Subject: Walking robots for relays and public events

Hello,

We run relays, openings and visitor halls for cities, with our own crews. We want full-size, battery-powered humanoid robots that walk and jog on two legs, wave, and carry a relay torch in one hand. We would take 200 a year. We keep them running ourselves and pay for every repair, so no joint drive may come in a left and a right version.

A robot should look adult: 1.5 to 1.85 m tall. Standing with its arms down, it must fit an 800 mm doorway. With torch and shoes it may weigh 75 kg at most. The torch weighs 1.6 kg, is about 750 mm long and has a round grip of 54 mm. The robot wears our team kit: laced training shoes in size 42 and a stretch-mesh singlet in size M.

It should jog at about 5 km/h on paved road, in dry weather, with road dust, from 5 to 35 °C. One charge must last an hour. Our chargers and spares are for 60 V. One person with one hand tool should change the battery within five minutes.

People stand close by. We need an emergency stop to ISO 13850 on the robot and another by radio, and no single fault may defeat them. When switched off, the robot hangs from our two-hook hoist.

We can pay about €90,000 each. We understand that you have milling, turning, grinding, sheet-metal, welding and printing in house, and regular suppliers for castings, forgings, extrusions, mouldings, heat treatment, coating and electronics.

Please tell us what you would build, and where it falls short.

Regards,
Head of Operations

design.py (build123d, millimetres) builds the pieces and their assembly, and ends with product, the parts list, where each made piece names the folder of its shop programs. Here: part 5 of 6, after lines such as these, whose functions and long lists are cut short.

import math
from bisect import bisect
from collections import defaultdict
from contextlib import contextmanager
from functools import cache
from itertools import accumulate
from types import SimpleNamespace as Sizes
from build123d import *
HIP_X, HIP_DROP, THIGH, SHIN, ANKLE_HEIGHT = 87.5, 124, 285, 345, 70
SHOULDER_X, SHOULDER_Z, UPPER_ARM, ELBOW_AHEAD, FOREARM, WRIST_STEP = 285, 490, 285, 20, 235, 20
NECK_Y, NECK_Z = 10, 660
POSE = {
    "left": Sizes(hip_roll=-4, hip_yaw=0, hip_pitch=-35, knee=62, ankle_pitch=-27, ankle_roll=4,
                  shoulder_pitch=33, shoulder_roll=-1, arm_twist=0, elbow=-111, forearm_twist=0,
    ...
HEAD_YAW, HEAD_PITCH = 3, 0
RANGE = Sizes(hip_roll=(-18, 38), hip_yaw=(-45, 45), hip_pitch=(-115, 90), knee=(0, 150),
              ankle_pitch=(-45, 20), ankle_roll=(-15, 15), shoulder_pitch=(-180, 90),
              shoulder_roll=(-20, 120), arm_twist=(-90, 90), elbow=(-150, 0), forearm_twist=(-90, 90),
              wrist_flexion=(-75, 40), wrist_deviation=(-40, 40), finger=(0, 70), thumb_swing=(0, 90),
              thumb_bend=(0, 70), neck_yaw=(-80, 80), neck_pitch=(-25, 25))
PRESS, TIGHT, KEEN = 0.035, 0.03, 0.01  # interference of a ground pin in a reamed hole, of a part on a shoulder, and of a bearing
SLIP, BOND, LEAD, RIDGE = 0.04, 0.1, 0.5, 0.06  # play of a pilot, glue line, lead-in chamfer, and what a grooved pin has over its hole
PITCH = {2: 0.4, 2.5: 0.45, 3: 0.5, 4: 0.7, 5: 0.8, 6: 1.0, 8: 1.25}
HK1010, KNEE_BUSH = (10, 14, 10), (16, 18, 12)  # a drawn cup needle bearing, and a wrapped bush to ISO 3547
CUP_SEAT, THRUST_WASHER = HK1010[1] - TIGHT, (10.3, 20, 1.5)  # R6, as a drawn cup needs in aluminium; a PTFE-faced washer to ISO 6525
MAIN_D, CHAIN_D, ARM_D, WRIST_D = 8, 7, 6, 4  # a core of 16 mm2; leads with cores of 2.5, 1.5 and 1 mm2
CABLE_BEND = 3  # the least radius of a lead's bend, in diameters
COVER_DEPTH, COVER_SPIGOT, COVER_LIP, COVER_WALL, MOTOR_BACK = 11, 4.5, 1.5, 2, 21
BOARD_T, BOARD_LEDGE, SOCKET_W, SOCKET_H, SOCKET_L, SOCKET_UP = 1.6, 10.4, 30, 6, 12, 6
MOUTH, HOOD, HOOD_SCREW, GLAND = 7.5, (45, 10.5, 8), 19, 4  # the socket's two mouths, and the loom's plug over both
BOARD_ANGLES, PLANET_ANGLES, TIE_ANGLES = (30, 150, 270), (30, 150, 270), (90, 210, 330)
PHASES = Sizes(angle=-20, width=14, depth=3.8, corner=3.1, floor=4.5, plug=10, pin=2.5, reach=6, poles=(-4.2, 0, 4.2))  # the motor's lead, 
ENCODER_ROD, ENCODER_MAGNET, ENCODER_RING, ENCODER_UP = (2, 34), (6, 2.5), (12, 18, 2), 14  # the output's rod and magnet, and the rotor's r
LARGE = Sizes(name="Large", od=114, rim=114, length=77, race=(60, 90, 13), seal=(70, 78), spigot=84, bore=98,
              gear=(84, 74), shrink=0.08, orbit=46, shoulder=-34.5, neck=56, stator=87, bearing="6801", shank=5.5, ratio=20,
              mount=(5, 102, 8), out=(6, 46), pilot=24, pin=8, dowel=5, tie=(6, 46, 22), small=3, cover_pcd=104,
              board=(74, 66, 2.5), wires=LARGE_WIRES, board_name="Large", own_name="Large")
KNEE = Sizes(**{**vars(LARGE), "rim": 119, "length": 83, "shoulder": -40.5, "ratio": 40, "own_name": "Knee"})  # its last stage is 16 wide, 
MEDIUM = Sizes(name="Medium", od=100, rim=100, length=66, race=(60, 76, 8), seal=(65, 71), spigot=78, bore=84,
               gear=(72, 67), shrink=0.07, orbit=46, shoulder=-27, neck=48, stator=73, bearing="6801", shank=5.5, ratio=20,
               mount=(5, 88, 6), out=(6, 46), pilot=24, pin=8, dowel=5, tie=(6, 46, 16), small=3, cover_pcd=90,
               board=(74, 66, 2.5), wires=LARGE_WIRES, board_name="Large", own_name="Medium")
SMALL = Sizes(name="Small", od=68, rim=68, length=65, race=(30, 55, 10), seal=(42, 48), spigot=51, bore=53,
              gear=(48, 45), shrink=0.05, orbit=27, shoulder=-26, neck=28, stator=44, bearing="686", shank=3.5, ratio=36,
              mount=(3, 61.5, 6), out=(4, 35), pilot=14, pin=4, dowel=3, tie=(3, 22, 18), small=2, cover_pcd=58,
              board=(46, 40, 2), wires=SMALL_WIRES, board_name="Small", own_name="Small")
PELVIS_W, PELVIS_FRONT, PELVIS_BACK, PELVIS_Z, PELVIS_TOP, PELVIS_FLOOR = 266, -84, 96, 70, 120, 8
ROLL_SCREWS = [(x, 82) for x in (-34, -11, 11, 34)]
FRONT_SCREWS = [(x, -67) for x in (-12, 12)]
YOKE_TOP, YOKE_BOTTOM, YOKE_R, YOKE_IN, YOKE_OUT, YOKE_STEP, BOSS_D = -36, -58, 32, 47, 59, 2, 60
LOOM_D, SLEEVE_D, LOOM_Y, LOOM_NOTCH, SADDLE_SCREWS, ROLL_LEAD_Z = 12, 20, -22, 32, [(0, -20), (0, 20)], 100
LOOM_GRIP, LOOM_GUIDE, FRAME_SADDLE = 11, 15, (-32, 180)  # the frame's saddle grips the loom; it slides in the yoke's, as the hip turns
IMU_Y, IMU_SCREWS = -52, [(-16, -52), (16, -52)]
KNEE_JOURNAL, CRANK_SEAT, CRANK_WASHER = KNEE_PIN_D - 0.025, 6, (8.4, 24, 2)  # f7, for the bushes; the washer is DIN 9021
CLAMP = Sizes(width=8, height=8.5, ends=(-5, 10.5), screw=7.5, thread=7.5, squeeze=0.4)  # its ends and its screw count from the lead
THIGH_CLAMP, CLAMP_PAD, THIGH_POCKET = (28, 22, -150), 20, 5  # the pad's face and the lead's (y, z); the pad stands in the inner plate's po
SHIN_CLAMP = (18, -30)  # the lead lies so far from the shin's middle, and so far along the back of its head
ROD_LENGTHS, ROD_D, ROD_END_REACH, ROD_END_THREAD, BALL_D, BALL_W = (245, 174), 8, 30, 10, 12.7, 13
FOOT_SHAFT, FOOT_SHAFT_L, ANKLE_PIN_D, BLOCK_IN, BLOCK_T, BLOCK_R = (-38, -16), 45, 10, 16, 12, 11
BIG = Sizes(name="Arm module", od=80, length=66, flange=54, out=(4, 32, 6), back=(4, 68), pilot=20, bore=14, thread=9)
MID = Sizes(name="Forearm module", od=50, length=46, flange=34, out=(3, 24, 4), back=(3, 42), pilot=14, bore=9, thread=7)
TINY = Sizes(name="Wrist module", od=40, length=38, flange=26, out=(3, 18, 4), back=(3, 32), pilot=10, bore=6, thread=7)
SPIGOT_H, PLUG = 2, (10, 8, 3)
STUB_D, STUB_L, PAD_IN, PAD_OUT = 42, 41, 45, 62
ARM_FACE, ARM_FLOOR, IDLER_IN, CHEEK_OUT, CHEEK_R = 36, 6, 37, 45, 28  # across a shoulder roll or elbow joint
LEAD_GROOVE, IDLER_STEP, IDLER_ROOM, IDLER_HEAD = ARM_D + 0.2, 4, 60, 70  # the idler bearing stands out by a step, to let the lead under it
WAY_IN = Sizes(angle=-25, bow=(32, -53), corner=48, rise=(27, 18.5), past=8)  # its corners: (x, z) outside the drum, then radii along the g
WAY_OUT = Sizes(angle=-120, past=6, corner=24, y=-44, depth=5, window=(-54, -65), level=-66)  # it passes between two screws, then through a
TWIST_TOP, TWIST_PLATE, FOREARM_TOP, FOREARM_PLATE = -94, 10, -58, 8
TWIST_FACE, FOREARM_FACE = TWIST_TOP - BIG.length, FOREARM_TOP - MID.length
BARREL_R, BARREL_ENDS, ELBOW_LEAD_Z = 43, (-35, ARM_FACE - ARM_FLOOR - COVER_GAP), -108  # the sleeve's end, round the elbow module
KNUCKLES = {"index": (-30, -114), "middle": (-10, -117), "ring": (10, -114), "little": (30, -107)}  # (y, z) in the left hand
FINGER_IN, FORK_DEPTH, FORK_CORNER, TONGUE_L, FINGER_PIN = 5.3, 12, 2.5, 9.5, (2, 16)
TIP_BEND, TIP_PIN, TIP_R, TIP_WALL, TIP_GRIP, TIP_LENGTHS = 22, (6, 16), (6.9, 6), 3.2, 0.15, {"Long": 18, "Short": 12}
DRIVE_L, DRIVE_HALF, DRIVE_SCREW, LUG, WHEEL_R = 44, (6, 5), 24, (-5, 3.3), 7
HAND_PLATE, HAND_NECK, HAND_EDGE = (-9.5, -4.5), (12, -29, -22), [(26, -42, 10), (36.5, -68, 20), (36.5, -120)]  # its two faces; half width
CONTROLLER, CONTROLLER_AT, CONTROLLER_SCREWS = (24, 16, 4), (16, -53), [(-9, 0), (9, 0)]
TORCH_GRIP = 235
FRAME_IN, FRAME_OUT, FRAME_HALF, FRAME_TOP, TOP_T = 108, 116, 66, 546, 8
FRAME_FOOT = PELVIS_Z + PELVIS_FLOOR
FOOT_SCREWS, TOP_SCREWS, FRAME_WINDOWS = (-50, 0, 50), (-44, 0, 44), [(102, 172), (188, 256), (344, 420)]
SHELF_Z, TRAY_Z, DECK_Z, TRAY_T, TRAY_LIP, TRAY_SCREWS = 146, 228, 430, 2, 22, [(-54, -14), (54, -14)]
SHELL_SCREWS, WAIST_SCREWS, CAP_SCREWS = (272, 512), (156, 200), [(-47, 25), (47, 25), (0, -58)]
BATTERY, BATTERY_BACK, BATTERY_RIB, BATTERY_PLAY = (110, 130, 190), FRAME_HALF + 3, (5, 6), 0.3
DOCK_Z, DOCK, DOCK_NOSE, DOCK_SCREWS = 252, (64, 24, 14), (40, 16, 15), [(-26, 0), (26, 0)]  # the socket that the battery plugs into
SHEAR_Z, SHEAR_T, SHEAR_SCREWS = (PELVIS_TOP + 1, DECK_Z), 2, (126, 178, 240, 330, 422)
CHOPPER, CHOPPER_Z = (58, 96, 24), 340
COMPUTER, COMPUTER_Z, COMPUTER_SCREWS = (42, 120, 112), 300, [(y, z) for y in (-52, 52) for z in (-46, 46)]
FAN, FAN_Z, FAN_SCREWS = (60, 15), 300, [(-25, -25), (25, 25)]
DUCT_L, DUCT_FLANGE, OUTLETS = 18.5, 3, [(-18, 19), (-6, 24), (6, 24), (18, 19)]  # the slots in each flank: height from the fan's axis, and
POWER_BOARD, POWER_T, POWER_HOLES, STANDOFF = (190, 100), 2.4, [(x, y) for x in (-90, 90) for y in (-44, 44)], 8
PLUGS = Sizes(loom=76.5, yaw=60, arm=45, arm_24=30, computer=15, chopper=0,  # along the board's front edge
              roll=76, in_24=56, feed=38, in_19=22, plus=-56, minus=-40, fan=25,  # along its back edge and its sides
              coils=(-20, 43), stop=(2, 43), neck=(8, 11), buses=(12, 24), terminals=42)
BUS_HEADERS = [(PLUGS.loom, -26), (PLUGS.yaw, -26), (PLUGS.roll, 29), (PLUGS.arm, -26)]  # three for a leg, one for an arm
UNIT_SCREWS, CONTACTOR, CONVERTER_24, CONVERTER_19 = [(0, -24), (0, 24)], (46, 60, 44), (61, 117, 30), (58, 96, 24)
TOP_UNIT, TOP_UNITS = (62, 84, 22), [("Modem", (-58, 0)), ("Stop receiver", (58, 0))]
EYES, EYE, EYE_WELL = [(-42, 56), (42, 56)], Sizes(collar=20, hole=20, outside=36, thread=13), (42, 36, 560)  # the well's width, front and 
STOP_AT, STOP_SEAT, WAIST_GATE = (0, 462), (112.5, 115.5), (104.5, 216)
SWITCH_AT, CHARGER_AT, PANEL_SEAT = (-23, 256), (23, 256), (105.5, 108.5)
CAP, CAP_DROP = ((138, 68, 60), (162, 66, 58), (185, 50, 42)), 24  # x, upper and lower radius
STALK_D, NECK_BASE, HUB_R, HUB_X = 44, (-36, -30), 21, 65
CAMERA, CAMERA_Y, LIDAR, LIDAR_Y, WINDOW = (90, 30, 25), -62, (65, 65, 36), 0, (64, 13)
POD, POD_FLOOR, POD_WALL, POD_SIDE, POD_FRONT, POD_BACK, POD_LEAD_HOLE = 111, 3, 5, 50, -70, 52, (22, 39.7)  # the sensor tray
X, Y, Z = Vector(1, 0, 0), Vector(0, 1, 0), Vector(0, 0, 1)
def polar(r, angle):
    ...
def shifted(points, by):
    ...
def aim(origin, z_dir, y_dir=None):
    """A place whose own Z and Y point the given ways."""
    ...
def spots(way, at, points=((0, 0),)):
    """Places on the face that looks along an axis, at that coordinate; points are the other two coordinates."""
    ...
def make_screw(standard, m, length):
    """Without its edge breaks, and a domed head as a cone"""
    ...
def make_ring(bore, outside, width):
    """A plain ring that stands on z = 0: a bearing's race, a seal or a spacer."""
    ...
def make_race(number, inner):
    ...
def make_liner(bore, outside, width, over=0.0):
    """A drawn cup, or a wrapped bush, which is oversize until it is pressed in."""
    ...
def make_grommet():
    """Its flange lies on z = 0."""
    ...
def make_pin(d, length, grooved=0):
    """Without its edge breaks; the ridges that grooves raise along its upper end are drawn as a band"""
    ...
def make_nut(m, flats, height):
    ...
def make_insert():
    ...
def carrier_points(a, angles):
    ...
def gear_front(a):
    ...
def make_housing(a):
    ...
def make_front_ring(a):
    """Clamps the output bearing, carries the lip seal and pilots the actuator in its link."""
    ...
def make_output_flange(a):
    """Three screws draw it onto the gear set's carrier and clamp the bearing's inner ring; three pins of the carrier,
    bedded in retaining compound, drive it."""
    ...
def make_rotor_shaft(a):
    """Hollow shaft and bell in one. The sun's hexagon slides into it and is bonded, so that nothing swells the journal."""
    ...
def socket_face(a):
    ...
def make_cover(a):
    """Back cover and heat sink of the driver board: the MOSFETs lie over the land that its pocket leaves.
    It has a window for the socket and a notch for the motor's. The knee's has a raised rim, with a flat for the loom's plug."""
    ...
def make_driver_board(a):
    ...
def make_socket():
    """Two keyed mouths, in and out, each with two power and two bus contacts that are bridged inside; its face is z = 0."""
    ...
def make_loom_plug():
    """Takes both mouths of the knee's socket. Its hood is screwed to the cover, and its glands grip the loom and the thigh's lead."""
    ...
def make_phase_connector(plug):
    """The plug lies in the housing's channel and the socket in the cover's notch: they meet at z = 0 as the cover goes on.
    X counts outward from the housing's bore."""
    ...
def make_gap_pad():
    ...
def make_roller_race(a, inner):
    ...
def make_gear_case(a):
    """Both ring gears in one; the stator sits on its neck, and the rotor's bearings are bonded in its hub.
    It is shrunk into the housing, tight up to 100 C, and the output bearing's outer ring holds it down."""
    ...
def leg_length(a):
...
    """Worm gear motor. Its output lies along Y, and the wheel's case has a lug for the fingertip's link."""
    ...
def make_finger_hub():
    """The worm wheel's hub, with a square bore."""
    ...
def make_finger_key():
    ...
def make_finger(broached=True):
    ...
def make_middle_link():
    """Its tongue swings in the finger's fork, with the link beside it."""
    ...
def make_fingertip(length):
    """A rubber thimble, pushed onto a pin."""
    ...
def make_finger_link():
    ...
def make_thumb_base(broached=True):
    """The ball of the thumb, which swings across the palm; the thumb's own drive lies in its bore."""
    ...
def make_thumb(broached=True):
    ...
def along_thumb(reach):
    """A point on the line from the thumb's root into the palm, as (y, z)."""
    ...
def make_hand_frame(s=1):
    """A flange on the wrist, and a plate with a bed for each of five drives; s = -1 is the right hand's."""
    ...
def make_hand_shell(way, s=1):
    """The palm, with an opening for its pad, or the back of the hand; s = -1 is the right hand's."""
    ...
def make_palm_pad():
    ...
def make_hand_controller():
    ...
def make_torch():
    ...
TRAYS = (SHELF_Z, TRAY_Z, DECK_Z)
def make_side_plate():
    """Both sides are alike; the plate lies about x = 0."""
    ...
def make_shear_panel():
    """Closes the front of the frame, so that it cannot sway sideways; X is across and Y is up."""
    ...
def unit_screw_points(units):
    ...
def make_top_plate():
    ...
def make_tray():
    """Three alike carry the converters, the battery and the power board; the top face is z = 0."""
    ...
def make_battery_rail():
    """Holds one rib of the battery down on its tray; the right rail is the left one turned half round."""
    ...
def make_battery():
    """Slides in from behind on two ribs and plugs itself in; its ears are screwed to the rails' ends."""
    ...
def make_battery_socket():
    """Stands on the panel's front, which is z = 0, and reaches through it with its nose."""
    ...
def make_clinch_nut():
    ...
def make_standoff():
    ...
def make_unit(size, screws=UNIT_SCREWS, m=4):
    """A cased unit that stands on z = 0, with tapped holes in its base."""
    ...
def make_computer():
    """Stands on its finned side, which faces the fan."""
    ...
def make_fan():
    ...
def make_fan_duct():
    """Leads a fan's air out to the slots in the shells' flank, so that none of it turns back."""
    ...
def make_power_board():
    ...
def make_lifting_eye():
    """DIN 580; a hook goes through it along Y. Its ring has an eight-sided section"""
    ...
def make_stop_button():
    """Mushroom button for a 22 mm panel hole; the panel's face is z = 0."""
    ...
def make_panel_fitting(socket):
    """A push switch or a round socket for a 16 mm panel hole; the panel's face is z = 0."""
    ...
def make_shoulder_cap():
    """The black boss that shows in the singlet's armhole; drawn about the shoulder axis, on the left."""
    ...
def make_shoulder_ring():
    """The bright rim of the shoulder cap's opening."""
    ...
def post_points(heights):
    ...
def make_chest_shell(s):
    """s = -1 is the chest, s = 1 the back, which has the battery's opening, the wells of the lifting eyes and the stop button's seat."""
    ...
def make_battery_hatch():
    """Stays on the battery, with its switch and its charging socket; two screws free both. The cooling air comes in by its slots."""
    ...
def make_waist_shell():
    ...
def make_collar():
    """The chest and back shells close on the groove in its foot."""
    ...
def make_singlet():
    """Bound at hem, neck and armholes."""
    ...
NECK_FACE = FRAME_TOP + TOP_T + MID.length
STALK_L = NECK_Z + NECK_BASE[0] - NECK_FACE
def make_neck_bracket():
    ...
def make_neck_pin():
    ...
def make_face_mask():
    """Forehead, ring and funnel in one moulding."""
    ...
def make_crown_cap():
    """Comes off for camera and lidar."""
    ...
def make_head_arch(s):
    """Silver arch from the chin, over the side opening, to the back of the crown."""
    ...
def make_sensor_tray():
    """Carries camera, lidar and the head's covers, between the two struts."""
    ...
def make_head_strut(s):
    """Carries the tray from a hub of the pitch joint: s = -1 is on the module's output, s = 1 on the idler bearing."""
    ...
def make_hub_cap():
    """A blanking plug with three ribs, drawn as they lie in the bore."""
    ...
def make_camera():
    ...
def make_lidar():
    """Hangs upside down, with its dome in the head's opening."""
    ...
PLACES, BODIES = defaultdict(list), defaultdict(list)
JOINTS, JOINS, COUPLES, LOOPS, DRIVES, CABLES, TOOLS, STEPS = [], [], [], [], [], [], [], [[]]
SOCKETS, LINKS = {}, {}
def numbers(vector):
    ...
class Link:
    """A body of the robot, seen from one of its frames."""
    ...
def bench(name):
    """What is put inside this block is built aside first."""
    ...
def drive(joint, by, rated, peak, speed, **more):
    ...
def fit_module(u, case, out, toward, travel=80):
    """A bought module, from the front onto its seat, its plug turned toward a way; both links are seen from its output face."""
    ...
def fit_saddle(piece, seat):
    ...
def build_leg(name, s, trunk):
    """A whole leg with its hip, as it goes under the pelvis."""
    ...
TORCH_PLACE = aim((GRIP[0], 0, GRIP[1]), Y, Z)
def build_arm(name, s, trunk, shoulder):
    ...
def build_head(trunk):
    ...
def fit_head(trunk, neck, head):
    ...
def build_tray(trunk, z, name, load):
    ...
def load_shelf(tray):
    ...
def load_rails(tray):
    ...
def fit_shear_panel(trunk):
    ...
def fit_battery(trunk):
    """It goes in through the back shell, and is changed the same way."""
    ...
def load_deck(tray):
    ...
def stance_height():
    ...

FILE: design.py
def build_robot():
    trunk = Link("trunk", Pos(0, 0, stance_height()))
    BODIES["trunk"] = []
    sides = (("left", 1), ("right", -1))
    pelvis = trunk.put("Pelvis")
    trunk.insert("Grommet", spots(Z, FRAME_FOOT, [(0, IMU_Y)]) + spots(Y, PELVIS_BACK, both_hips([(0, ROLL_LEAD_Z)])), 12, pelvis)
    trunk.put("Inertial unit", aim((0, IMU_Y, PELVIS_Z), -Z), -Z, 30)
    trunk.screws("Cap", 3, 14, spots(Z, FRAME_FOOT, IMU_SCREWS))
    shoulders, feet, hands = {}, {}, {}
    for name, s in sides:
        out, pose = s * X, POSE[name]
        shoulders[name] = trunk.hinge(f"{name} shoulder pitch", Vector(s * SHOULDER_X, 0, SHOULDER_Z), X, pose.shoulder_pitch, RANGE.shoulder_pitch)
        with bench(f"{name} side plate") as plate:
            trunk.put("Side plate", Pos(s * (FRAME_IN + FRAME_OUT) / 2, 0, 0))
            face = aim(-out * (PAD_OUT + STUB_L), out)
            pair = fit_module(BIG, trunk.at(Pos(s * SHOULDER_X, 0, SHOULDER_Z) * face), shoulders[name].at(face), -Y - Z, 30)
            drive(shoulders[name].body, pair, 24, 65, 290, brake=True)
            trunk.screws("Cap", 4, 16, spots(-out, s * FRAME_IN, module_backs(BIG, (0, SHOULDER_Z))))
            trunk.put("Motion computer" if s > 0 else "Perception computer", aim((s * FRAME_IN, 0, COMPUTER_Z), -out), -out, 30)
            trunk.screws("Cap", 4, 16, spots(out, s * FRAME_OUT, shifted(COMPUTER_SCREWS, (0, COMPUTER_Z))))
            trunk.put("Fan", aim((s * FRAME_OUT, 0, FAN_Z), out), out, 30)
            trunk.put("Fan duct", aim((s * (FRAME_OUT + FAN[1]), 0, FAN_Z), out) * Rot(0, 0, 45 - 45 * s), out, 30)
            trunk.screws("Cap", 4, 25, spots(out, s * (FRAME_OUT + FAN[1] + DUCT_FLANGE), shifted(FAN_SCREWS, (0, FAN_Z))))
            fit_saddle("Loom saddle", trunk.at(aim((s * FRAME_OUT, *FRAME_SADDLE), out, Y)))
        trunk.bring(plate, Z, 60)
    trunk.screws("Countersunk", 4, 16, spots(-Z, PELVIS_Z, frame_points(FOOT_SCREWS)))
    for name, s in sides:
        with bench(f"{name} leg") as leg:
            feet[name] = build_leg(name, s, trunk)
        trunk.bring(leg, -Z, 60)
        trunk.at(Pos(s * HIP_X, 0, 0)).screws("Cap", 5, 18, spots(Z, FRAME_FOOT, ROLL_SCREWS + FRONT_SCREWS))
    for z, name, load in zip(TRAYS, ("converter shelf", "battery tray", "power deck"), (load_shelf, load_rails, load_deck)):
        build_tray(trunk, z, name, load)
    fit_shear_panel(trunk)
    neck, head = build_head(trunk)
    with bench("top plate") as plate:
        top = FRAME_TOP + TOP_T
        trunk.put("Top plate")
        drive(neck.body, fit_module(MID, trunk.at(Pos(0, NECK_Y, NECK_FACE)), neck.at(Pos(0, 0, NECK_FACE - NECK_Z)), X - Y, 30), 5, 12, 170)
        trunk.screws("Countersunk", 3, 14, spots(-Z, FRAME_TOP, module_backs(MID, (0, NECK_Y))))
        for piece, at in TOP_UNITS:
            trunk.put(piece, aim((*at, FRAME_TOP), -Z), -Z, 30)
        trunk.screws("Cap", 4, 16, spots(Z, top, unit_screw_points(TOP_UNITS)))
        trunk.insert("Lifting eye", spots(Z, top, EYES), 20)
    trunk.bring(plate, Z, 50)
    trunk.screws("Cap", 4, 16, spots(Z, top, frame_points(TOP_SCREWS)))
    trunk.put("Collar", Pos(0, NECK_Y, 0), travel=60)
    for name, s in sides:
        cap = trunk.at(Pos(0, 0, SHOULDER_Z) * Rot(0, 0, 90 - 90 * s))
        boss = cap.put("Shoulder cap", way=X, travel=90)
        cap.put("Shoulder ring", aim((CAP[2][0], 0, 0), X), X, 20, boss, "glue")
        cap.screws("Cap", 4, 10, spots(X, FRAME_OUT + 3, CAP_SCREWS))
    for s, piece in ((-1, "Chest shell"), (1, "Back shell")):
        with bench(piece.lower()) as shell:
            trunk.put(piece)
            if s > 0:
                trunk.put("Stop button", aim((STOP_AT[0], STOP_SEAT[1], STOP_AT[1]), Y), Y, 50)
                trunk.put("Stop button nut", aim((STOP_AT[0], STOP_SEAT[0], STOP_AT[1]), -Y), -Y, 40)
        trunk.bring(shell, s * Y, 140)
        trunk.screws("Cap", 4, 10, spots(s * Y, s * (FRAME_HALF + 3), post_points(SHELL_SCREWS)))
        waist = trunk.at(Rot(0, 0, 90 - 90 * s))
        waist.put("Waist shell", way=Y, travel=120)
        waist.screws("Cap", 4, 10, spots(Y, FRAME_HALF + 3, post_points(WAIST_SCREWS)))
    fit_battery(trunk)
    trunk.bring([singlet := trunk.add("Singlet")], Z, 500, in_place="opened")  # stretched on before head and arms, and it clings to the shells
    JOINS.extend([singlet, shell, "rests"] for shell in ("Chest shell-1", "Back shell-1"))
    fit_head(trunk, neck, head)
    for name, s in sides:
        hands[name] = build_arm(name, s, trunk, shoulders[name])
    for name, s in sides:
        feet[name].bring([feet[name].add("Shoe")], -Y, 300, in_place="opened")  # unlaced, pulled over the lasts and laced tight
    torch = hands["right"].at(TORCH_PLACE)
    torch.joint("torch", "slide", Vector(), Z, range=[0, TORCH_GRIP + 50], comes_out=True, holds_by=["Palm pad-2", "Torch-1"])
    Link("torch", torch.frame).put("Torch", Pos(0, 0, -TORCH_GRIP), travel=300)
    lay_cables(trunk)


BOARD_Z = DECK_Z + STANDOFF + POWER_T + 4  # the height of the power board's plugs
BOARD_FRONT, BOARD_BACK = -POWER_BOARD[1] / 2, POWER_BOARD[1] / 2
LOOM_LOOPS = {"left": [(146, -18, 62), (158, 4, 10), (160, 42, -45), (160, 52, -95)],
              "right": [(148, -20, 62), (178, -8, 0), (204, 16, -60), (200, 40, -108)]}
# One free length of 195 between the two clamps, as it bows at each knee's angle; (y, z) in the thigh
KNEE_LOOPS = {"left": [(-6, -154), (-25.5, -168), (-36, -190), (-34, -214), (-22.5, -235), (-4.5, -251.5), (16, -264.5)],
              "right": [(-6, -153.5), (-27, -165), (-41, -185), (-43.5, -209), (-34.5, -231.5), (-17, -247.5), (5.5, -257.5)]}


def on(link, *points, s=1):
    """Points of a cable's way on one link; s = -1 mirrors them for the right side."""
    return [(link.body, link.point(s * x, y, z)) for x, y, z in points]


def plug(name):
    """The end of a lead at a module's plug; the plug is angled, and is drawn as a tight bend"""
    return on(SOCKETS[name], (0, 0, PLUG[2] + 0.6))


def socket(name, across=MOUTH, straight=14, start=0):
    """A lead leaves a mouth of a leg actuator's socket square."""
    return on(SOCKETS[name], (across, 0, start), (across, 0, straight))


def bent(d, *stretches):
    """A run on one link that takes its corners in arcs of the least radius; its points carry their headings."""
    (body, *_), corners = zip(*(point for stretch in stretches for point in stretch))
    r, way = CABLE_BEND * d, [(corners[0], corners[1] - corners[0])]
    for before, p, after in zip(corners, corners[1:], corners[2:]):
        a, b = (p - before).normalized(), (after - p).normalized()
        reach, spans = r * math.tan(math.radians(a.get_angle(b) / 2)), math.ceil(a.get_angle(b) / 25)
        arc = Edge.make_tangent_arc(p - a * reach, a, p + b * reach)
        way += [(arc @ (k / spans), arc % (k / spans)) for k in range(spans + 1)]
    way.append((corners[-1], corners[-1] - corners[-2]))
    return [(body, p, heading) for k, (p, heading) in enumerate(way) if k == 0 or (p - way[k - 1][0]).length > 0.5]


def cable(d, *stretches):
    """A lead with all its cores, out and back, in one jacket; only the battery's plus and minus run singly."""
    way = [point for stretch in stretches for point in stretch]
    runs = [(b[1] - a[1]).normalized() for a, b in zip(way, way[1:])]
    CABLES.append({"d": d, "finish": "black rubber", "through": [[body, numbers(p), numbers((heading[0] if heading else before + after).normalized())]
                                                                 for (body, p, *heading), before, after in zip(way, runs[:1] + runs, runs + runs[-1:])]})

def lay_actuator_leads(a, back):
    """The pigtails of both sockets, which are soldered to the driver board's back before the cover goes on, and the motor's
    flat lead, which is bonded under the housing's web and potted in its channel."""
    socket_end, d = socket_face(a) - SOCKET_L, 0.6 * a.wires.hole
    for size, (x, y) in [(d, pad) for pad in a.wires.supply] + [(1, a.wires.bus)]:
        cable(size, on(back, (x, socket_end, SOCKET_UP), (x, (socket_end + y) / 2, SOCKET_UP + 0.6), (x, y, BOARD_LEDGE - 0.8)))
    channel = back.at(Rot(0, 0, PHASES.angle))
    for lane, (pole, (x, y)) in enumerate(zip(PHASES.poles, a.wires.motor[::-1])):
        passing = on(back, (x / 2 + a.wires.motor[2][0] / 2, y + 1.8 * d * lane, SOCKET_UP - 1), (x + 2.5 * d, y + d, SOCKET_UP)) if lane else []
        cable(d, on(channel, (a.bore / 2, pole, SOCKET_UP), (a.board[1] / 2 - 4, pole, SOCKET_UP)), passing, on(back, (x, y, BOARD_LEDGE - 0.8)))
    web, floor, bend = a.length + a.shoulder - 2.6, a.bore / 2 + PHASES.depth - 0.6, 2.6
    way = [((a.stator / 2 - 3, web - 0.9), X), ((floor - bend, web), X), ((floor, web - bend), -Z), ((floor - 1, COVER_DEPTH + COVER_SPIGOT + PHASES.plug), -Z)]
    CABLES.append({"d": 0.8, "finish": "copper", "through": [[back.body, numbers(channel.point(r, 0, z)), numbers(channel.way(run))] for (r, z), run in way]})


def lay_knee_lead(name, s, thigh, shin):
    """From the hip pitch actuator across to the clamp on the inner plate, in a free loop round the front of the spacer
    and over the shin's head to the clamp there, and on to the upper ankle actuator.
    The loop bows forward as the knee bends, and is never taut."""
    lane, edge, loop, mouth = CHAIN_D / 2 - THIGH_CLAMP[0], CLAMP.width / 2, KNEE_LOOPS[name], s * MOUTH
    upper, lower = thigh.at(thigh_clamp(s) * Pos(0, 0, CHAIN_D / 2)), shin.at(shin_clamp(s) * Pos(0, 0, CHAIN_D / 2))
    drift = (-SHIN_CLAMP[0] - lane) / len(loop)
    cable(CHAIN_D, bent(CHAIN_D, socket(f"{name} hip pitch", mouth, 26), on(thigh, (lane, 53, -62), (lane, 48, THIGH_CLAMP[2]), s=s), on(upper, (-edge, 0, 0), s=s)),
          on(thigh, *((lane + drift * k, y, z) for k, (y, z) in enumerate(loop, 1)), s=s),
          bent(CHAIN_D, on(lower, (edge, 0, 0), (-edge - 5, 0, 0), s=s), socket(f"{name} upper ankle", mouth, 9)[::-1]))


def lay_leg_cables(name, s, trunk):
    cradle, yoke, thigh, shin = (LINKS[f"{name} {joint}"] for joint in ("hip roll", "hip yaw", "hip pitch", "knee"))
    saddle, (strap_y, strap_z), strap = YOKE_OUT + LOOM_GUIDE / 2, FRAME_SADDLE, FRAME_OUT + LOOM_GRIP / 2
    mouth, gland = s * MOUTH, 0.5 + HOOD[2] + GLAND
    cable(LOOM_D, on(trunk, (PLUGS.loom, BOARD_FRONT, BOARD_Z), (80, -74, 439), (98, -86, 400), (122, -74, 350), (131, -52, 305), (128, -38, 235),
                     (strap + 1, strap_y, strap_z + 20), (strap, strap_y, strap_z), (strap + 1, strap_y, strap_z - 20), (131, LOOM_Y - 5, 125), *LOOM_LOOPS[name], s=s),
          on(yoke, (saddle + 2, 18, 2 - HIP_DROP), (saddle, 0, -HIP_DROP), (saddle + 5, -16, -2 - HIP_DROP), s=s), socket(f"{name} knee", -mouth, gland + 10, gland)[::-1])
    cable(SLEEVE_D, on(trunk, *LOOM_LOOPS[name], s=s))  # the corrugated sleeve on the loom's free loop
    cable(5, on(trunk, (PLUGS.yaw, BOARD_FRONT, BOARD_Z), (62, -72, 438), (76, -88, 390), (116, -80, 315), (126, -66, 272), (137, -46, 232), (137, -20, 180), (127, LOOM_Y + 9, 120),
                (141, -4, 90), (160, 14, 68), s=s), on(cradle, (77, 16, 42), s=s), socket(f"{name} hip yaw", -mouth, 9)[::-1])
    cable(ARM_D, on(trunk, (PLUGS.roll, BOARD_BACK, BOARD_Z), (79, 66, 440), (84, 73, 415), (HIP_X - 2, 73, 260), (HIP_X, 73, 126), (HIP_X, 81, ROLL_LEAD_Z + 5),
                    (HIP_X, PELVIS_BACK, ROLL_LEAD_Z), (HIP_X, 130, ROLL_LEAD_Z - 6), s=s), socket(f"{name} hip roll", mouth)[::-1])
    cable(CHAIN_D, socket(f"{name} knee", mouth, gland + 6, gland), on(thigh, (94, 16, -38), (82, 42, -36), (64, 62, -44), (44, 68, -52), (32, 62, -51), s=s),
          socket(f"{name} hip pitch", -mouth, 12)[::-1])
    lay_knee_lead(name, s, thigh, shin)
    cable(CHAIN_D, socket(f"{name} upper ankle", -mouth, 5), on(shin, (20, 21, -60), (38, 21, -74), (46, 21, -105), (46, 21, -138), s=s), socket(f"{name} lower ankle", mouth, 6)[::-1])


def lay_roll_lead(shoulder, upper, twist):
    """From the roll module's plug along the housing's groove, through the hollow shaft and down the fork's groove to the twist module.
    It crosses the joint on its axis and only twists there; it is laid untwisted in the middle of the range."""
    def radial(way, *corners):
        return [(x, y, z) for r, y in corners for x, z in [polar(r, way.angle)]]

    bed, crest, lane = ARM_FACE - ARM_FLOOR + LEAD_GROOVE / 2, TUNNEL_ROOF - ARM_D / 2, GROOVE_OUT[1][0]
    way_in = radial(WAY_IN, (WAY_IN.corner, bed), (WAY_IN.rise[0], bed), (WAY_IN.rise[1], crest), (-WAY_IN.past, crest), (0, 0), (0, -3.5))
    way_out = radial(WAY_OUT, (0, -6), (0, -9), (-WAY_OUT.past, WAY_OUT.y), (WAY_OUT.corner, WAY_OUT.y))
    cable(ARM_D, bent(ARM_D, plug(upper.body), on(shoulder, (WAY_IN.bow[0], bed, WAY_IN.bow[1]), *way_in)),
          bent(ARM_D, on(upper, *way_out, (lane, WAY_OUT.y, WAY_OUT.level), (lane, -19, WAY_OUT.level), (-31, 6, -70), (-34, 23, -87)), plug(twist.body)))


def lay_arm_cables(name, s, trunk):
    shoulder, upper, twist, forearm, block, hand = (LINKS[f"{name} {joint}"] for joint in
                                                    ("shoulder pitch", "shoulder roll", "arm twist", "elbow", "wrist flexion", "wrist deviation"))
    shoulder, upper, wrist = (link.at(Rot(0, 0, 90 - 90 * s)) for link in (shoulder, upper, LINKS[f"{name} forearm twist"]))
    elbow, wrap_r = twist.at(Pos(0, *ELBOW_AT)), BARREL_R + 3
    cable(ARM_D, on(trunk, (PLUGS.arm, BOARD_FRONT, BOARD_Z), (48, -68, 449), (72, -82, 457), (110, -77, 457), (124, -56, 457), s=s), plug(shoulder.body))
    cable(WRIST_D, on(trunk, (PLUGS.arm_24, BOARD_FRONT, BOARD_Z), (33, -65, 446), (48, -72, 453), (72, -82, 462), (110, -77, 462), (124, -56, 462), s=s),
          plug(shoulder.body))  # 24 V, beside it
    cable(ARM_D, plug(shoulder.body), on(trunk, (125, -52, 470), (120, -72, 478), (102, -73, 484), (86, -44, 488), (88, -12, SHOULDER_Z), (FRAME_IN, 0, SHOULDER_Z),
                                        (180, 0, SHOULDER_Z), s=s),
          on(shoulder, (-PAD_OUT - 4, 0, 0), *(neck_lead(r).position for r in (9, 20, 36)), (-44, 22, -40), (-24, 23, -45), (-8, 23, -48)), plug(upper.body))
    lay_roll_lead(shoulder, upper, twist)
    cable(ARM_D, plug(twist.body), on(upper, (-33, 29.5, -88), (-26, 22, -69), (-8, 6, -69), (0, 0, TWIST_TOP + 6), (0, 0, TWIST_FACE + 4)),
          on(twist, (0, 0, -12), (-4, 10, -50), (4, 14, -84)), plug(forearm.body))
    cable(WRIST_D, plug(forearm.body), on(twist, (10, 16, -99), (0, 23, ELBOW_LEAD_Z + 1), (-2, 28, ELBOW_LEAD_Z - 5)),
          *(on(elbow.at(Rot(POSE[name].elbow * k / 6, 0, 0)), (-6 - 3 * k, wrap_r, -2)) for k in range(6)),
          on(forearm, (-24, wrap_r, -2), (-25, 43, -19), (-28, 46, -35), (-28, 46, -54), (-18, 52, -70),  # slack for the elbow
             (-4, 56, -58), (10, 56, -52), (21, 49, -66), (21, 43, -86)), plug(wrist.body))
    cable(WRIST_D, plug(wrist.body), on(forearm, (18, 43, -54), (10, 37, -43), (2, 25, -44), (0, ELBOW_AHEAD, FOREARM_TOP), (0, ELBOW_AHEAD, FOREARM_FACE + 2)),
          on(wrist, (-1, 1, -6), (-11, 9, -18)), plug(f"{name} wrist crank"))
    cable(WRIST_D, plug(f"{name} wrist crank"), on(wrist, (-21, 15, -35), (-23.5, 12, -48), (-22, 0, -66), (-14, s * 8, -98), (-13, s * 20, -114)),
          on(block, (-11, s * 21, -2), (-4, s * 22.5, -18), (4, s * 21, -30)), plug(hand.body))
    (y0, z0), unit = CONTROLLER_AT, HAND_PLATE[1] + CONTROLLER[2]
    cable(WRIST_D, plug(hand.body), on(hand, (4, s * 17, -19), (-2, s * 9.5, -24), (-2, s * 10, -29), (-2, s * 15, -36), (-2, s * y0, z0 + CONTROLLER[1] / 2)))
    for lane, (y, z) in enumerate(KNUCKLES.values()):
        cable(1.5, on(hand, (unit, s * (y0 - 4.5 + 3 * lane), z0 - 5), (4, s * (y0 + y) / 2, z0 - 11 + lane), (3, s * y, z + DRIVE_L + 3), (3, s * y, z + DRIVE_L)))
    end, behind = along_thumb(DRIVE_L), along_thumb(DRIVE_L + 5)
    cable(1.5, on(hand, (unit, s * (y0 - 2), z0 + 4), (3, s * behind[0], behind[1] - 3), (3, s * end[0], end[1])))
    cable(1.5, on(hand, (unit, s * (y0 - 4), z0), (6, s * 3, -46), (8.5, s * -10, -43), (8.5, s * along_thumb(10)[0], along_thumb(10)[1])),
          on(LINKS[f"{name} thumb swing"], (11.5, 0, -2), (6, 0, -10), (0, 0, -12), s=s), on(SOCKETS[f"{name} thumb"], (0, 0, DRIVE_L)))


def lay_trunk_cables(trunk):
    neck, head = LINKS["neck yaw"], LINKS["neck pitch"]
    shelf, computer_front, computer_back = SHELF_Z + 14, -COMPUTER[1] / 2, COMPUTER[1] / 2
    dock, dock_foot, contactors = -FRAME_HALF - SHEAR_T - DOCK[2] / 2, DOCK_Z - DOCK[1] / 2, CONTACTOR[1] + 2
    cable(MAIN_D, on(trunk, (-20, dock, dock_foot), (-26, -80, 218), (-50, -90, 186), (-64, -78, 173), (-66, -contactors, 172)))  # plus, from the battery's socket
    cable(MAIN_D, on(trunk, (-66, -2, 180), (-66, 2, 180)))  # from one contactor to the other
    cable(MAIN_D, on(trunk, (-66, contactors, 176), (-68, 76, 181), (-77, 84, 210), (-81, 84, 260), (-81, 84, 410), (-74, 79, 440), (-60, 62, 451), (PLUGS.plus, PLUGS.terminals, BOARD_Z + 6)))
    cable(MAIN_D, on(trunk, (-6, dock, dock_foot), (-10, -78, 214), (-26, -86, 184), (-35, -70, 171), (-36.5, -40, 170), (-36.5, 50, 166), (-48, 80, 162), (-78, 86, 174),
                     (-90, 84, 215), (-90, 84, 415), (-78, 86, 452), (-50, 70, 460), (PLUGS.minus, PLUGS.terminals, BOARD_Z + 6)))  # minus
    cable(5, on(trunk, (-66 - CONTACTOR[0] / 2, 50, 180), (-97, 60, 187), (-99, 72, 215), (-99, 74, 260), (-99.5, 79, 380), (-99, 78, 420), (-85, 76, 464), (-36, 58, 470), (-22, 46, 460), (*PLUGS.coils, BOARD_Z)))  # both coils and mirror contacts
    cable(4, on(trunk, (-82, -2, 184), (-82, 2, 184)))
    cable(5, on(trunk, (14, dock, dock_foot), (22, -78, 214), (54, -86, 172), (65, -72, 161), (66, -CONVERTER_19[1] / 2, shelf)))  # the fused outlet to the 19 V converter
    cable(ARM_D, on(trunk, (PLUGS.chopper, BOARD_FRONT, BOARD_Z), (0, -70, 440), (0, -80, 418), (0, -80, CHOPPER_Z + CHOPPER[1] / 2)))  # brake chopper
    for d, (x, z) in ((3, SWITCH_AT), (4, CHARGER_AT)):  # to the battery, with slack to unplug them
        cable(d, on(trunk, (x, PANEL_SEAT[1] - 18, z), (x, 77, z + 12), (x, 75, z + 40), (x, 88, z + 75), (x, 90, z + 105), (x, 80, z + 122), (x, BATTERY_BACK, z + 124)))
    for d, at, lane, over, way in ((CHAIN_D, PLUGS.in_24, 80, 441, [(68, 84, 196), (26, 80, 170), (14, CONVERTER_24[1] / 2, shelf + 4)]),  # between board and converters,
                                   (ARM_D, PLUGS.feed, 88, 453, [(74, 87, 184), (20, 88, 154), (-8, 76, 155), (-12, CONVERTER_24[1] / 2, shelf)]),  # beside the battery's way out
                                   (5, PLUGS.in_19, 96, 463, [(96, 80, 190), (92, 64, 165), (84, CONVERTER_19[1] / 2, shelf)])):
        cable(d, on(trunk, (at, BOARD_BACK, BOARD_Z), (at + 3, 72, (BOARD_Z + over) / 2), (at / 3 + 2 * lane / 3 - 2, 85, over), (lane, 84, 415), (lane, 83, 230), *way))
    for s in (1, -1):
        cable(4, on(trunk, (PLUGS.computer, BOARD_FRONT, BOARD_Z), (18, -70, 439), (42, -76, 395), (72, -77, 346), (83, -70, 337), (84, computer_front, 336), s=s))  # computer
        cable(2.5, on(trunk, (POWER_BOARD[0] / 2, PLUGS.fan, BOARD_Z), (101, 46, 442), (102, 69, 434), (102, 66, 404), (103, 36, 388), (120, 22, 362), (124, 18, 330), s=s))  # fan
        for header, (x, y) in zip(BUS_HEADERS, ((PLUGS.loom, BOARD_FRONT), (PLUGS.yaw, BOARD_FRONT), (PLUGS.roll, BOARD_BACK), (PLUGS.arm, BOARD_FRONT))):
            cable(2, on(trunk, (*header, BOARD_Z + 3), (header[0], (header[1] + y) / 2, BOARD_Z + 13), (x, y, BOARD_Z + 5), s=s))  # a harness's bus pair
    cable(4, on(trunk, (*PLUGS.buses, BOARD_Z + 3), (20, 30, BOARD_Z + 24), (60, 52, BOARD_Z + 30), (90, 72, 448), (93, 74, 370), (93, computer_back, 346)))  # all four buses
    cable(4, on(trunk, (70, 40, 356), (68, 37, 404), (54, 33, 423), (0, 30, 423), (-54, 33, 423), (-68, 37, 404), (-70, 40, 356)))  # between the computers, over the battery
    cable(4, on(trunk, (-70, 42, 534), (-76, 62, 520), (-92, 70, 470), (-92, 73, 370), (-92, computer_back, 346)))  # modem
    cable(3, on(trunk, (0, STOP_SEAT[1] - 34, STOP_AT[1]), (10, 66, 474), (50, 60, 514), (62, 42, 534)))  # stop button to safety relay
    cable(4, on(trunk, (27, 30, 534), (14, 30, 520), (3, 40, 480), (*PLUGS.stop, BOARD_Z)))  # safety relay to board
    cable(3, on(trunk, (0, IMU_Y, PELVIS_Z), (0, IMU_Y - 2, 86), (6, -70, 98), (30, -73, 130), (82, -73, 170), (88, -75, 250), (88, -70, 264), (88, computer_front, 266)))  # inertial unit
    cable(3, on(trunk, (*PLUGS.neck, BOARD_Z), (8, 4, 474), (10, -32, 508), (14, -32, FRAME_TOP), (18, -20, 560)), plug(neck.body))
    for end, x, start in (("pitch", 0, plug(neck.body) + on(trunk, (10, -22, 560), (4, -32, FRAME_TOP), (0, -22, 524))),
                          ("camera", 1, on(trunk, (-92, computer_front, 346), (-90, -72, 354), (-70, -72, 410), (-68, -90, 445), (-60, -76, 474), (-20, -30, 508))),
                          ("lidar", -1, on(trunk, (-98, computer_front, 346), (-96, -72, 354), (-74, -72, 410), (-71, -94, 447), (-66, -76, 478), (-24, -26, 504)))):
        y = NECK_Y + (1.7 if end == "pitch" else -1.7)
        way = start + on(trunk, (1.6 * x, y - 4, 526), (1.6 * x, y, FRAME_TOP), (1.6 * x, y, NECK_FACE - 2)) + on(neck, (1.6 * x, y - NECK_Y, -38), (1.5 * x, 5, -28), (2 * x, 16, -23), (4 * x + 2, 26, -13))
        if end == "pitch":
            cable(3, way, on(neck, (8, 25, 2)), plug(head.body))
        else:
            hole, lidar_back = (POD_LEAD_HOLE[0] + 2 * x, POD_LEAD_HOLE[1]), LIDAR_Y + LIDAR[1] / 2
            inside = [(25, 36, 152), (24, 16, 157), (22, -28, 156), (20, -39, 140), (20, CAMERA_Y + CAMERA[1] / 2, POD + 16)] if x > 0 else [(18, 40, 130), (8, lidar_back, 134)]
            cable(3, way, on(head, (24, 32 + 2 * x, 6), (39, 33 + 2 * x, 44), (39, 42 + 2 * x, 80), (*hole, POD - 8), (*hole, POD + 8), *inside))


def lay_cables(trunk):
    lay_trunk_cables(trunk)
    for name, s in (("left", 1), ("right", -1)):
        lay_leg_cables(name, s, trunk)
        lay_arm_cables(name, s, trunk)

# ================================================================ the product
AL7075, AL6061, SHEET, NYLON = "aluminium 7075-T6", "aluminium 6061-T6", "aluminium 5052-H32", "PA12"
COVER_PLASTIC = "PC-ABS"
STEEL, RACE_STEEL, BRONZE = "alloy steel 42CrMo4", "case-hardening steel 16MnCr5", "phosphor bronze"
BLACK, GUNMETAL, SILVER, CHARCOAL, GREY = "#1b1c1f anodised aluminium", "#3c3f47 anodised aluminium", "#c9cacd paint", "#1f2023 paint", "#7d7f86 paint"
PEWTER, SLATE = "#85878e anodised aluminium", "#45474e paint"
SCREW_STANDARDS = {"Cap": "ISO4762", "Countersunk": "ISO10642", "Button": "ISO7380", "Pan": "ISO7045"}


def copies(piece, part):
    return [place * part for place in PLACES[piece]]


def made(folder, material, finish, **more):
    return {"folder": folder, "material": material, "finish": finish, **more}


def bought(name, grams, finish="steel", material="steel", **more):
    return {"bought": name, "grams": grams, "finish": finish, "material": material, **more}


def tapped(points, m, face, depth, pitch=None):
    return [{"male": False, "d": m, "pitch": pitch or PITCH[m], "from": [x, y, face], "to": [x, y, face + depth]} for x, y in points]


def threaded(m, start, end, pitch=None):
    return [{"male": True, "d": m, "pitch": pitch or PITCH[m], "from": [0, 0, start], "to": [0, 0, end]}]


def gear_kit(a, *grams):
    """The three parts of a leg actuator's bought gear set; the carrier's legs are tapped."""
    name = f"two-stage planetary gearbox kit {a.gear[0]} mm, {a.ratio}:1, lobed case, hollow sun with a hexagon shank"
    threads = tapped(carrier_points(a, TIE_ANGLES), a.tie[0], gear_front(a), -leg_length(a))
    for part, weight, more in zip(("case", "carrier", "sun"), grams, ({}, {"threads": threads}, {})):
        yield f"{a.own_name} gear {part}", bought(name, weight, **more)


def standard_parts():
    """Screws, dowels and ball bearings carry their sizes in their names."""
    for piece in PLACES:
        kind, *words = piece.split()
        if kind in SCREW_STANDARDS and words[:1] == ["screw"]:
            yield piece, {"bought": f"{SCREW_STANDARDS[kind]} {words[1]}"}
        elif kind == "Dowel" or kind == "Bearing" and words[0].isdigit():
            yield piece, {"bought": f"{'ISO2338' if kind == 'Dowel' else 'BEARING'} {words[0]}"}


def moved(**angles):
    moves = {}
    for key, angle in angles.items():
        hand, axis = key.split("_", 1)
        if hand == "neck":
            moves[key.replace("_", " ")] = angle - (HEAD_YAW if axis == "yaw" else HEAD_PITCH)
        elif axis == "finger":
            moves.update({f"{hand} {finger} finger": angle - drawn for finger, drawn in zip(KNUCKLES, POSE[hand].fingers)})
        else:
            moves[f"{hand} {axis.replace('_bend', '').replace('_', ' ')}"] = angle - getattr(POSE[hand], axis)
    return moves


if __name__ == "__main__":
    build_robot()
    assembly = Compound(children=[
        *copies("Pelvis", make_pelvis()),  # Pelvis
        *copies("Roll bracket", make_roll_bracket()),  # Roll bracket
        *copies("Trunnion bracket", make_trunnion_bracket()),  # Trunnion bracket
        *copies("Hip cradle", make_cradle()),  # Hip cradle
        *copies("Yoke bar", make_yoke_bar()),  # Yoke bar
        *copies("Yoke drive arm", make_drive_arm()),  # Yoke drive arm
        *copies("Yoke idler arm", make_idler_arm()),  # Yoke idler arm
        *copies("Left outer thigh plate", make_outer_thigh_plate(1)),  # Left outer thigh plate
        *copies("Right outer thigh plate", make_outer_thigh_plate(-1)),  # Right outer thigh plate
        *copies("Left inner thigh plate", make_inner_thigh_plate(1)),  # Left inner thigh plate
        *copies("Right inner thigh plate", make_inner_thigh_plate(-1)),  # Right inner thigh plate
        *copies("Knee crank", make_knee_crank()),  # Knee crank
        *copies("Knee link", make_knee_link()),  # Knee link
        *copies("Shin", make_shin()),  # Shin
        *copies("Ankle crank", make_ankle_crank()),  # Ankle crank
        *copies("Toe block", make_foot_block(True)),  # Toe block
        *copies("Heel block", make_foot_block(False)),  # Heel block
        *copies("Thigh spacer", make_thigh_spacer()),  # Thigh spacer
        *copies("Foot plate", make_foot_plate()),  # Foot plate
        *copies("Thigh front plate", make_front_plate()),  # Thigh front plate
        *copies("Hip guard", make_hip_guard()),  # Hip guard
        *copies("Roll trunnion", make_trunnion()),  # Roll trunnion
        *copies("Shin pin", make_shin_pin()),  # Shin pin
        *copies("Knee shaft", make_knee_shaft()),  # Knee shaft
        *copies("Long ankle rod", make_ankle_rod(ROD_LENGTHS[0])),  # Long ankle rod
        *copies("Short ankle rod", make_ankle_rod(ROD_LENGTHS[1])),  # Short ankle rod
        *copies("Ankle cross", make_ankle_cross()),  # Ankle cross
        *copies("Foot shaft", make_foot_shaft()),  # Foot shaft
        *copies("Crank washer", make_ring(*CRANK_WASHER)),  # Crank washer
        *copies("Thrust washer", make_ring(*THRUST_WASHER)),  # Thrust washer
        *copies("Knee nut", make_knee_nut()),  # Knee nut
        *copies("Lock nut M6", make_nut(6, 10, 3)),  # Lock nut M6
        *copies("Needle bearing HK1010", make_liner(*HK1010)),  # Needle bearing HK1010
        *copies("Knee bush", make_liner(*KNEE_BUSH, PRESS)),  # Knee bush
        *copies("Ankle pin", make_pin(ANKLE_PIN_D, 45)),  # Ankle pin
        *copies("Grommet", make_grommet()),  # Grommet
        *copies("Rod end", make_rod_end()),  # Rod end
        *copies("Rod end ball", make_rod_ball()),  # Rod end ball
        *copies("Loom saddle", make_loom_saddle(LOOM_GRIP)),  # Loom saddle
        *copies("Loom guide", make_loom_saddle(LOOM_GUIDE)),  # Loom guide
        *copies("Lead clamp", make_lead_clamp()),  # Lead clamp
        *copies("Shoe", make_shoe()),  # Shoe
        *copies("Toe last", make_last(True)),  # Toe last
        *copies("Heel last", make_last(False)),  # Heel last
        *copies("Knee housing", make_housing(KNEE)),  # Knee housing
        *copies("Knee cover", make_cover(KNEE)),  # Knee cover
        *copies("Large housing", make_housing(LARGE)),  # Large housing
        *copies("Large front ring", make_front_ring(LARGE)),  # Large front ring
        *copies("Large output flange", make_output_flange(LARGE)),  # Large output flange
        *copies("Large rotor shaft", make_rotor_shaft(LARGE)),  # Large rotor shaft
        *copies("Large cover", make_cover(LARGE)),  # Large cover
        *copies("Large roller bearing outer ring", make_roller_race(LARGE, False)),  # Large roller bearing outer ring
        *copies("Large roller bearing inner ring", make_roller_race(LARGE, True)),  # Large roller bearing inner ring
        *copies("Large lip seal", make_ring(*LARGE.seal, 4)),  # Large lip seal
        *copies("Large stator", make_stator(LARGE)),  # Large stator
        *copies("Large rotor", make_rotor(LARGE)),  # Large rotor
        *copies("Large O-ring", make_o_ring(LARGE)),  # Large O-ring
        *copies("Medium housing", make_housing(MEDIUM)),  # Medium housing
        *copies("Medium front ring", make_front_ring(MEDIUM)),  # Medium front ring
        *copies("Medium output flange", make_output_flange(MEDIUM)),  # Medium output flange
        *copies("Medium rotor shaft", make_rotor_shaft(MEDIUM)),  # Medium rotor shaft
        *copies("Medium cover", make_cover(MEDIUM)),  # Medium cover
        *copies("Medium roller bearing outer ring", make_roller_race(MEDIUM, False)),  # Medium roller bearing outer ring
        *copies("Medium roller bearing inner ring", make_roller_race(MEDIUM, True)),  # Medium roller bearing inner ring
        *copies("Medium lip seal", make_ring(*MEDIUM.seal, 4)),  # Medium lip seal
        *copies("Medium stator", make_stator(MEDIUM)),  # Medium stator
        *copies("Medium rotor", make_rotor(MEDIUM)),  # Medium rotor
        *copies("Medium O-ring", make_o_ring(MEDIUM)),  # Medium O-ring

        *copies("Small housing", make_housing(SMALL)),  # Small housing
        *copies("Small front ring", make_front_ring(SMALL)),  # Small front ring
        *copies("Small output flange", make_output_flange(SMALL)),  # Small output flange
        *copies("Small rotor shaft", make_rotor_shaft(SMALL)),  # Small rotor shaft
        *copies("Small cover", make_cover(SMALL)),  # Small cover
        *copies("Small roller bearing outer ring", make_roller_race(SMALL, False)),  # Small roller bearing outer ring
        *copies("Small roller bearing inner ring", make_roller_race(SMALL, True)),  # Small roller bearing inner ring
        *copies("Small lip seal", make_ring(*SMALL.seal, 4)),  # Small lip seal
        *copies("Small stator", make_stator(SMALL)),  # Small stator
        *copies("Small rotor", make_rotor(SMALL)),  # Small rotor
        *copies("Small O-ring", make_o_ring(SMALL)),  # Small O-ring
        *copies("Large gear case", make_gear_case(LARGE)),  # Large gear case
        *copies("Large gear carrier", make_gear_carrier(LARGE)),  # Large gear carrier
        *copies("Large gear sun", make_gear_sun(LARGE)),  # Large gear sun
        *copies("Knee gear case", make_gear_case(KNEE)),  # Knee gear case
        *copies("Knee gear carrier", make_gear_carrier(KNEE)),  # Knee gear carrier
        *copies("Knee gear sun", make_gear_sun(KNEE)),  # Knee gear sun
        *copies("Medium gear case", make_gear_case(MEDIUM)),  # Medium gear case
        *copies("Medium gear carrier", make_gear_carrier(MEDIUM)),  # Medium gear carrier
        *copies("Medium gear sun", make_gear_sun(MEDIUM)),  # Medium gear sun
        *copies("Small gear case", make_gear_case(SMALL)),  # Small gear case
        *copies("Small gear carrier", make_gear_carrier(SMALL)),  # Small gear carrier
        *copies("Small gear sun", make_gear_sun(SMALL)),  # Small gear sun
        *copies("Large driver board", make_driver_board(LARGE)),  # Large driver board
        *copies("Small driver board", make_driver_board(SMALL)),  # Small driver board
        *copies("Drive socket", make_socket()),  # Drive socket
        *copies("Loom plug", make_loom_plug()),  # Loom plug
        *copies("Phase plug", make_phase_connector(plug=True)),  # Phase plug
        *copies("Phase socket", make_phase_connector(plug=False)),  # Phase socket
        *copies("Gap pad", make_gap_pad()),  # Gap pad
        *copies("Encoder ring", make_ring(*ENCODER_RING)),  # Encoder ring
        *copies("Encoder rod", make_pin(*ENCODER_ROD)),  # Encoder rod
        *copies("Encoder magnet", make_ring(ENCODER_ROD[0] + SLIP, *ENCODER_MAGNET)),  # Encoder magnet
        *copies("Arm module case", make_module_case(BIG)),  # Arm module case
        *copies("Arm module output", make_module_output(BIG)),  # Arm module output
        *copies("Forearm module case", make_module_case(MID)),  # Forearm module case
        *copies("Forearm module output", make_module_output(MID)),  # Forearm module output
        *copies("Wrist module case", make_module_case(TINY)),  # Wrist module case
        *copies("Wrist module output", make_module_output(TINY)),  # Wrist module output
        *copies("Shoulder housing", make_shoulder_housing()),  # Shoulder housing
        *copies("Elbow bracket", make_elbow_bracket()),  # Elbow bracket
        *copies("Shoulder stub", make_sleeve(BIG, STUB_D, STUB_L, BIG.flange)),  # Shoulder stub
        *copies("Shoulder fork", make_shoulder_fork()),  # Shoulder fork
        *copies("Shoulder cheek", make_shoulder_cheek()),  # Shoulder cheek
        *copies("Elbow fork", make_elbow_fork()),  # Elbow fork
        *copies("Elbow cheek", make_elbow_cheek()),  # Elbow cheek
        *copies("Neck stalk", make_sleeve(MID, STALK_D, STALK_L, MID.flange)),  # Neck stalk
        *copies("Neck bracket", make_neck_bracket()),  # Neck bracket
        *copies("Head drive strut", make_head_strut(-1)),  # Head drive strut
        *copies("Head idler strut", make_head_strut(1)),  # Head idler strut
        *copies("Side plate", make_side_plate()),  # Side plate
        *copies("Top plate", make_top_plate()),  # Top plate
        *copies("Wrist fork", make_wrist_fork()),  # Wrist fork
        *copies("Wrist cheek", make_wrist_cheek()),  # Wrist cheek
        *copies("Wrist block", make_wrist_block()),  # Wrist block
        *copies("Wrist cuff", make_wrist_cuff()),  # Wrist cuff
        *copies("Left hand frame", make_hand_frame(1)),  # Left hand frame
        *copies("Right hand frame", make_hand_frame(-1)),  # Right hand frame
        *copies("Wrist crank", make_wrist_crank()),  # Wrist crank
        *copies("Wrist link", make_wrist_link()),  # Wrist link
        *copies("Wrist stud", make_wrist_stud()),  # Wrist stud
        *copies("Wrist bush", make_wrist_bush()),  # Wrist bush
        *copies("Neck pin", make_neck_pin()),  # Neck pin
        *copies("Upper arm cover", make_upper_arm_cover()),  # Upper arm cover
        *copies("Forearm cover A", make_forearm_cover(1)),  # Forearm cover A
        *copies("Forearm cover B", make_forearm_cover(-1)),  # Forearm cover B
        *copies("Wrist cover", make_wrist_cover()),  # Wrist cover
        *copies("Left head arch", make_head_arch(1)),  # Left head arch
        *copies("Right head arch", make_head_arch(-1)),  # Right head arch
        *copies("Elbow cover A", make_elbow_cover(1)),  # Elbow cover A
        *copies("Elbow cover B", make_elbow_cover(-1)),  # Elbow cover B
        *copies("Shoulder cap", make_shoulder_cap()),  # Shoulder cap
        *copies("Shoulder ring", make_shoulder_ring()),  # Shoulder ring
        *copies("Chest shell", make_chest_shell(-1)),  # Chest shell
        *copies("Back shell", make_chest_shell(1)),  # Back shell
        *copies("Battery hatch", make_battery_hatch()),  # Battery hatch
        *copies("Waist shell", make_waist_shell()),  # Waist shell
        *copies("Collar", make_collar()),  # Collar
        *copies("Sensor tray", make_sensor_tray()),  # Sensor tray
        *copies("Face mask", make_face_mask()),  # Face mask
        *copies("Crown cap", make_crown_cap()),  # Crown cap
        *copies("Hub cap", make_hub_cap()),  # Hub cap
        *copies("Left palm", make_hand_shell(-1, 1)),  # Left palm
        *copies("Right palm", make_hand_shell(-1, -1)),  # Right palm
        *copies("Left hand back", make_hand_shell(1, 1)),  # Left hand back
        *copies("Right hand back", make_hand_shell(1, -1)),  # Right hand back
        *copies("Finger", make_finger()),  # Finger
        *copies("Middle link", make_middle_link()),  # Middle link
        *copies("Long fingertip", make_fingertip(TIP_LENGTHS["Long"])),  # Long fingertip
        *copies("Short fingertip", make_fingertip(TIP_LENGTHS["Short"])),  # Short fingertip
        *copies("Thumb base", make_thumb_base()),  # Thumb base
        *copies("Thumb", make_thumb()),  # Thumb
        *copies("Palm pad", make_palm_pad()),  # Palm pad
        *copies("Finger link", make_finger_link()),  # Finger link
        *copies("Finger drive case", make_finger_drive()),  # Finger drive case
        *copies("Finger drive hub", make_finger_hub()),  # Finger drive hub
        *copies("Finger key", make_finger_key()),  # Finger key
        *copies("Link pin", make_pin(2, 10)),  # Link pin
        *copies("Insert M3", make_insert()),  # Insert M3
        *copies("Hand controller", make_hand_controller()),  # Hand controller
        *copies("Tray", make_tray()),  # Tray
        *copies("Shear panel", make_shear_panel()),  # Shear panel
        *copies("Battery rail", make_battery_rail()),  # Battery rail
        *copies("Clinch nut M4", make_clinch_nut()),  # Clinch nut M4
        *copies("Standoff", make_standoff()),  # Standoff
        *copies("Power board", make_power_board()),  # Power board
        *copies("Battery", make_battery()),  # Battery
        *copies("Battery socket", make_battery_socket()),  # Battery socket
        *copies("Brake chopper", make_unit(CHOPPER)),  # Brake chopper
        *copies("Contactor", make_unit(CONTACTOR)),  # Contactor
        *copies("Converter 24 V", make_unit(CONVERTER_24)),  # Converter 24 V
        *copies("Converter 19 V", make_unit(CONVERTER_19)),  # Converter 19 V
        *copies("Modem", make_unit(TOP_UNIT)),  # Modem
        *copies("Stop receiver", make_unit(TOP_UNIT)),  # Stop receiver
        *copies("Motion computer", make_computer()),  # Motion computer
        *copies("Perception computer", make_computer()),  # Perception computer
        *copies("Fan", make_fan()),  # Fan
        *copies("Fan duct", make_fan_duct()),  # Fan duct
        *copies("Inertial unit", make_unit((52, 40, 20), shifted(IMU_SCREWS, (0, -IMU_Y)), 3)),  # Inertial unit
        *copies("Lifting eye", make_lifting_eye()),  # Lifting eye
        *copies("Stop button", make_stop_button()),  # Stop button
        *copies("Stop button nut", make_nut(22, 27, 5)),  # Stop button nut
        *copies("Main switch", make_panel_fitting(socket=False)),  # Main switch
        *copies("Charging socket", make_panel_fitting(socket=True)),  # Charging socket
        *copies("Panel nut", make_nut(16, 19, 3)),  # Panel nut
        *copies("Depth camera", make_camera()),  # Depth camera
        *copies("Lidar", make_lidar()),  # Lidar
        *copies("Singlet", make_singlet()),  # Singlet
        *copies("Torch", make_torch()),  # Torch
        *copies("Bearing NJ204 inner ring", make_race("NJ204", True)),  # Bearing NJ204 inner ring
        *copies("Bearing NJ204 outer ring", make_race("NJ204", False)),  # Bearing NJ204 outer ring
        *copies("Bearing 6801 inner ring", make_race("6801", True)),  # Bearing 6801 inner ring
        *copies("Bearing 6801 outer ring", make_race("6801", False)),  # Bearing 6801 outer ring
        *copies("Bearing 6804 inner ring", make_race("6804", True)),  # Bearing 6804 inner ring
        *copies("Bearing 6804 outer ring", make_race("6804", False)),  # Bearing 6804 outer ring
        *copies("Bearing 6805 inner ring", make_race("6805", True)),  # Bearing 6805 inner ring
        *copies("Bearing 6805 outer ring", make_race("6805", False)),  # Bearing 6805 outer ring
        *copies("Bearing 686 inner ring", make_race("686", True)),  # Bearing 686 inner ring
        *copies("Bearing 686 outer ring", make_race("686", False)),  # Bearing 686 outer ring
        *copies("Bearing 6903 inner ring", make_race("6903", True)),  # Bearing 6903 inner ring
        *copies("Bearing 6903 outer ring", make_race("6903", False)),  # Bearing 6903 outer ring
        *copies("Button screw M3x10", make_screw("ISO7380", 3, 10)),  # Button screw M3x10
        *copies("Button screw M3x8", make_screw("ISO7380", 3, 8)),  # Button screw M3x8
        *copies("Button screw M4x10", make_screw("ISO7380", 4, 10)),  # Button screw M4x10
        *copies("Button screw M4x6", make_screw("ISO7380", 4, 6)),  # Button screw M4x6
        *copies("Button screw M6x25", make_screw("ISO7380", 6, 25)),  # Button screw M6x25
        *copies("Button screw M8x10", make_screw("ISO7380", 8, 10)),  # Button screw M8x10
        *copies("Cap screw M2x16", make_screw("ISO4762", 2, 16)),  # Cap screw M2x16
        *copies("Cap screw M2x8", make_screw("ISO4762", 2, 8)),  # Cap screw M2x8
        *copies("Cap screw M3x10", make_screw("ISO4762", 3, 10)),  # Cap screw M3x10
        *copies("Cap screw M3x12", make_screw("ISO4762", 3, 12)),  # Cap screw M3x12
        *copies("Cap screw M3x14", make_screw("ISO4762", 3, 14)),  # Cap screw M3x14
        *copies("Cap screw M3x18", make_screw("ISO4762", 3, 18)),  # Cap screw M3x18
        *copies("Cap screw M3x35", make_screw("ISO4762", 3, 35)),  # Cap screw M3x35
        *copies("Cap screw M3x8", make_screw("ISO4762", 3, 8)),  # Cap screw M3x8
        *copies("Cap screw M4x10", make_screw("ISO4762", 4, 10)),  # Cap screw M4x10
        *copies("Cap screw M4x12", make_screw("ISO4762", 4, 12)),  # Cap screw M4x12
        *copies("Cap screw M4x14", make_screw("ISO4762", 4, 14)),  # Cap screw M4x14
        *copies("Cap screw M4x16", make_screw("ISO4762", 4, 16)),  # Cap screw M4x16
        *copies("Cap screw M4x18", make_screw("ISO4762", 4, 18)),  # Cap screw M4x18
        *copies("Cap screw M4x25", make_screw("ISO4762", 4, 25)),  # Cap screw M4x25
        *copies("Cap screw M4x65", make_screw("ISO4762", 4, 65)),  # Cap screw M4x65
        *copies("Cap screw M5x18", make_screw("ISO4762", 5, 18)),  # Cap screw M5x18
        *copies("Cap screw M6x16", make_screw("ISO4762", 6, 16)),  # Cap screw M6x16
        *copies("Cap screw M6x20", make_screw("ISO4762", 6, 20)),  # Cap screw M6x20
        *copies("Cap screw M6x22", make_screw("ISO4762", 6, 22)),  # Cap screw M6x22
        *copies("Cap screw M6x25", make_screw("ISO4762", 6, 25)),  # Cap screw M6x25
        *copies("Countersunk screw M2x6", make_screw("ISO10642", 2, 6)),  # Countersunk screw M2x6
        *copies("Countersunk screw M2x8", make_screw("ISO10642", 2, 8)),  # Countersunk screw M2x8
        *copies("Countersunk screw M3x10", make_screw("ISO10642", 3, 10)),  # Countersunk screw M3x10
        *copies("Countersunk screw M3x12", make_screw("ISO10642", 3, 12)),  # Countersunk screw M3x12
        *copies("Countersunk screw M3x14", make_screw("ISO10642", 3, 14)),  # Countersunk screw M3x14
        *copies("Countersunk screw M3x8", make_screw("ISO10642", 3, 8)),  # Countersunk screw M3x8
        *copies("Countersunk screw M4x14", make_screw("ISO10642", 4, 14)),  # Countersunk screw M4x14
        *copies("Countersunk screw M4x16", make_screw("ISO10642", 4, 16)),  # Countersunk screw M4x16
        *copies("Countersunk screw M5x16", make_screw("ISO10642", 5, 16)),  # Countersunk screw M5x16
        *copies("Countersunk screw M5x20", make_screw("ISO10642", 5, 20)),  # Countersunk screw M5x20
        *copies("Finger pin", make_pin(*FINGER_PIN, grooved=FINGER_PIN[1] / 2 - FINGER_IN)),  # Finger pin
        *copies("Dowel 2x8", make_pin(2, 8)),  # Dowel 2x8
        *copies("Dowel 3x8", make_pin(3, 8)),  # Dowel 3x8
        *copies("Dowel 4x10", make_pin(4, 10)),  # Dowel 4x10
        *copies("Dowel 5x12", make_pin(5, 12)),  # Dowel 5x12
        *copies("Dowel 5x16", make_pin(5, 16)),  # Dowel 5x16
        *copies("Fingertip pin", make_pin(*TIP_PIN, grooved=TIP_PIN[1])),  # Fingertip pin
        *copies("Pan screw M2.5x6", make_screw("ISO7045", 2.5, 6)),  # Pan screw M2.5x6
        *copies("Pan screw M2x6", make_screw("ISO7045", 2, 6)),  # Pan screw M2x6
        *copies("Pan screw M3x5", make_screw("ISO7045", 3, 5)),  # Pan screw M3x5
        *copies("Pan screw M3x6", make_screw("ISO7045", 3, 6)),  # Pan screw M3x6
    ])
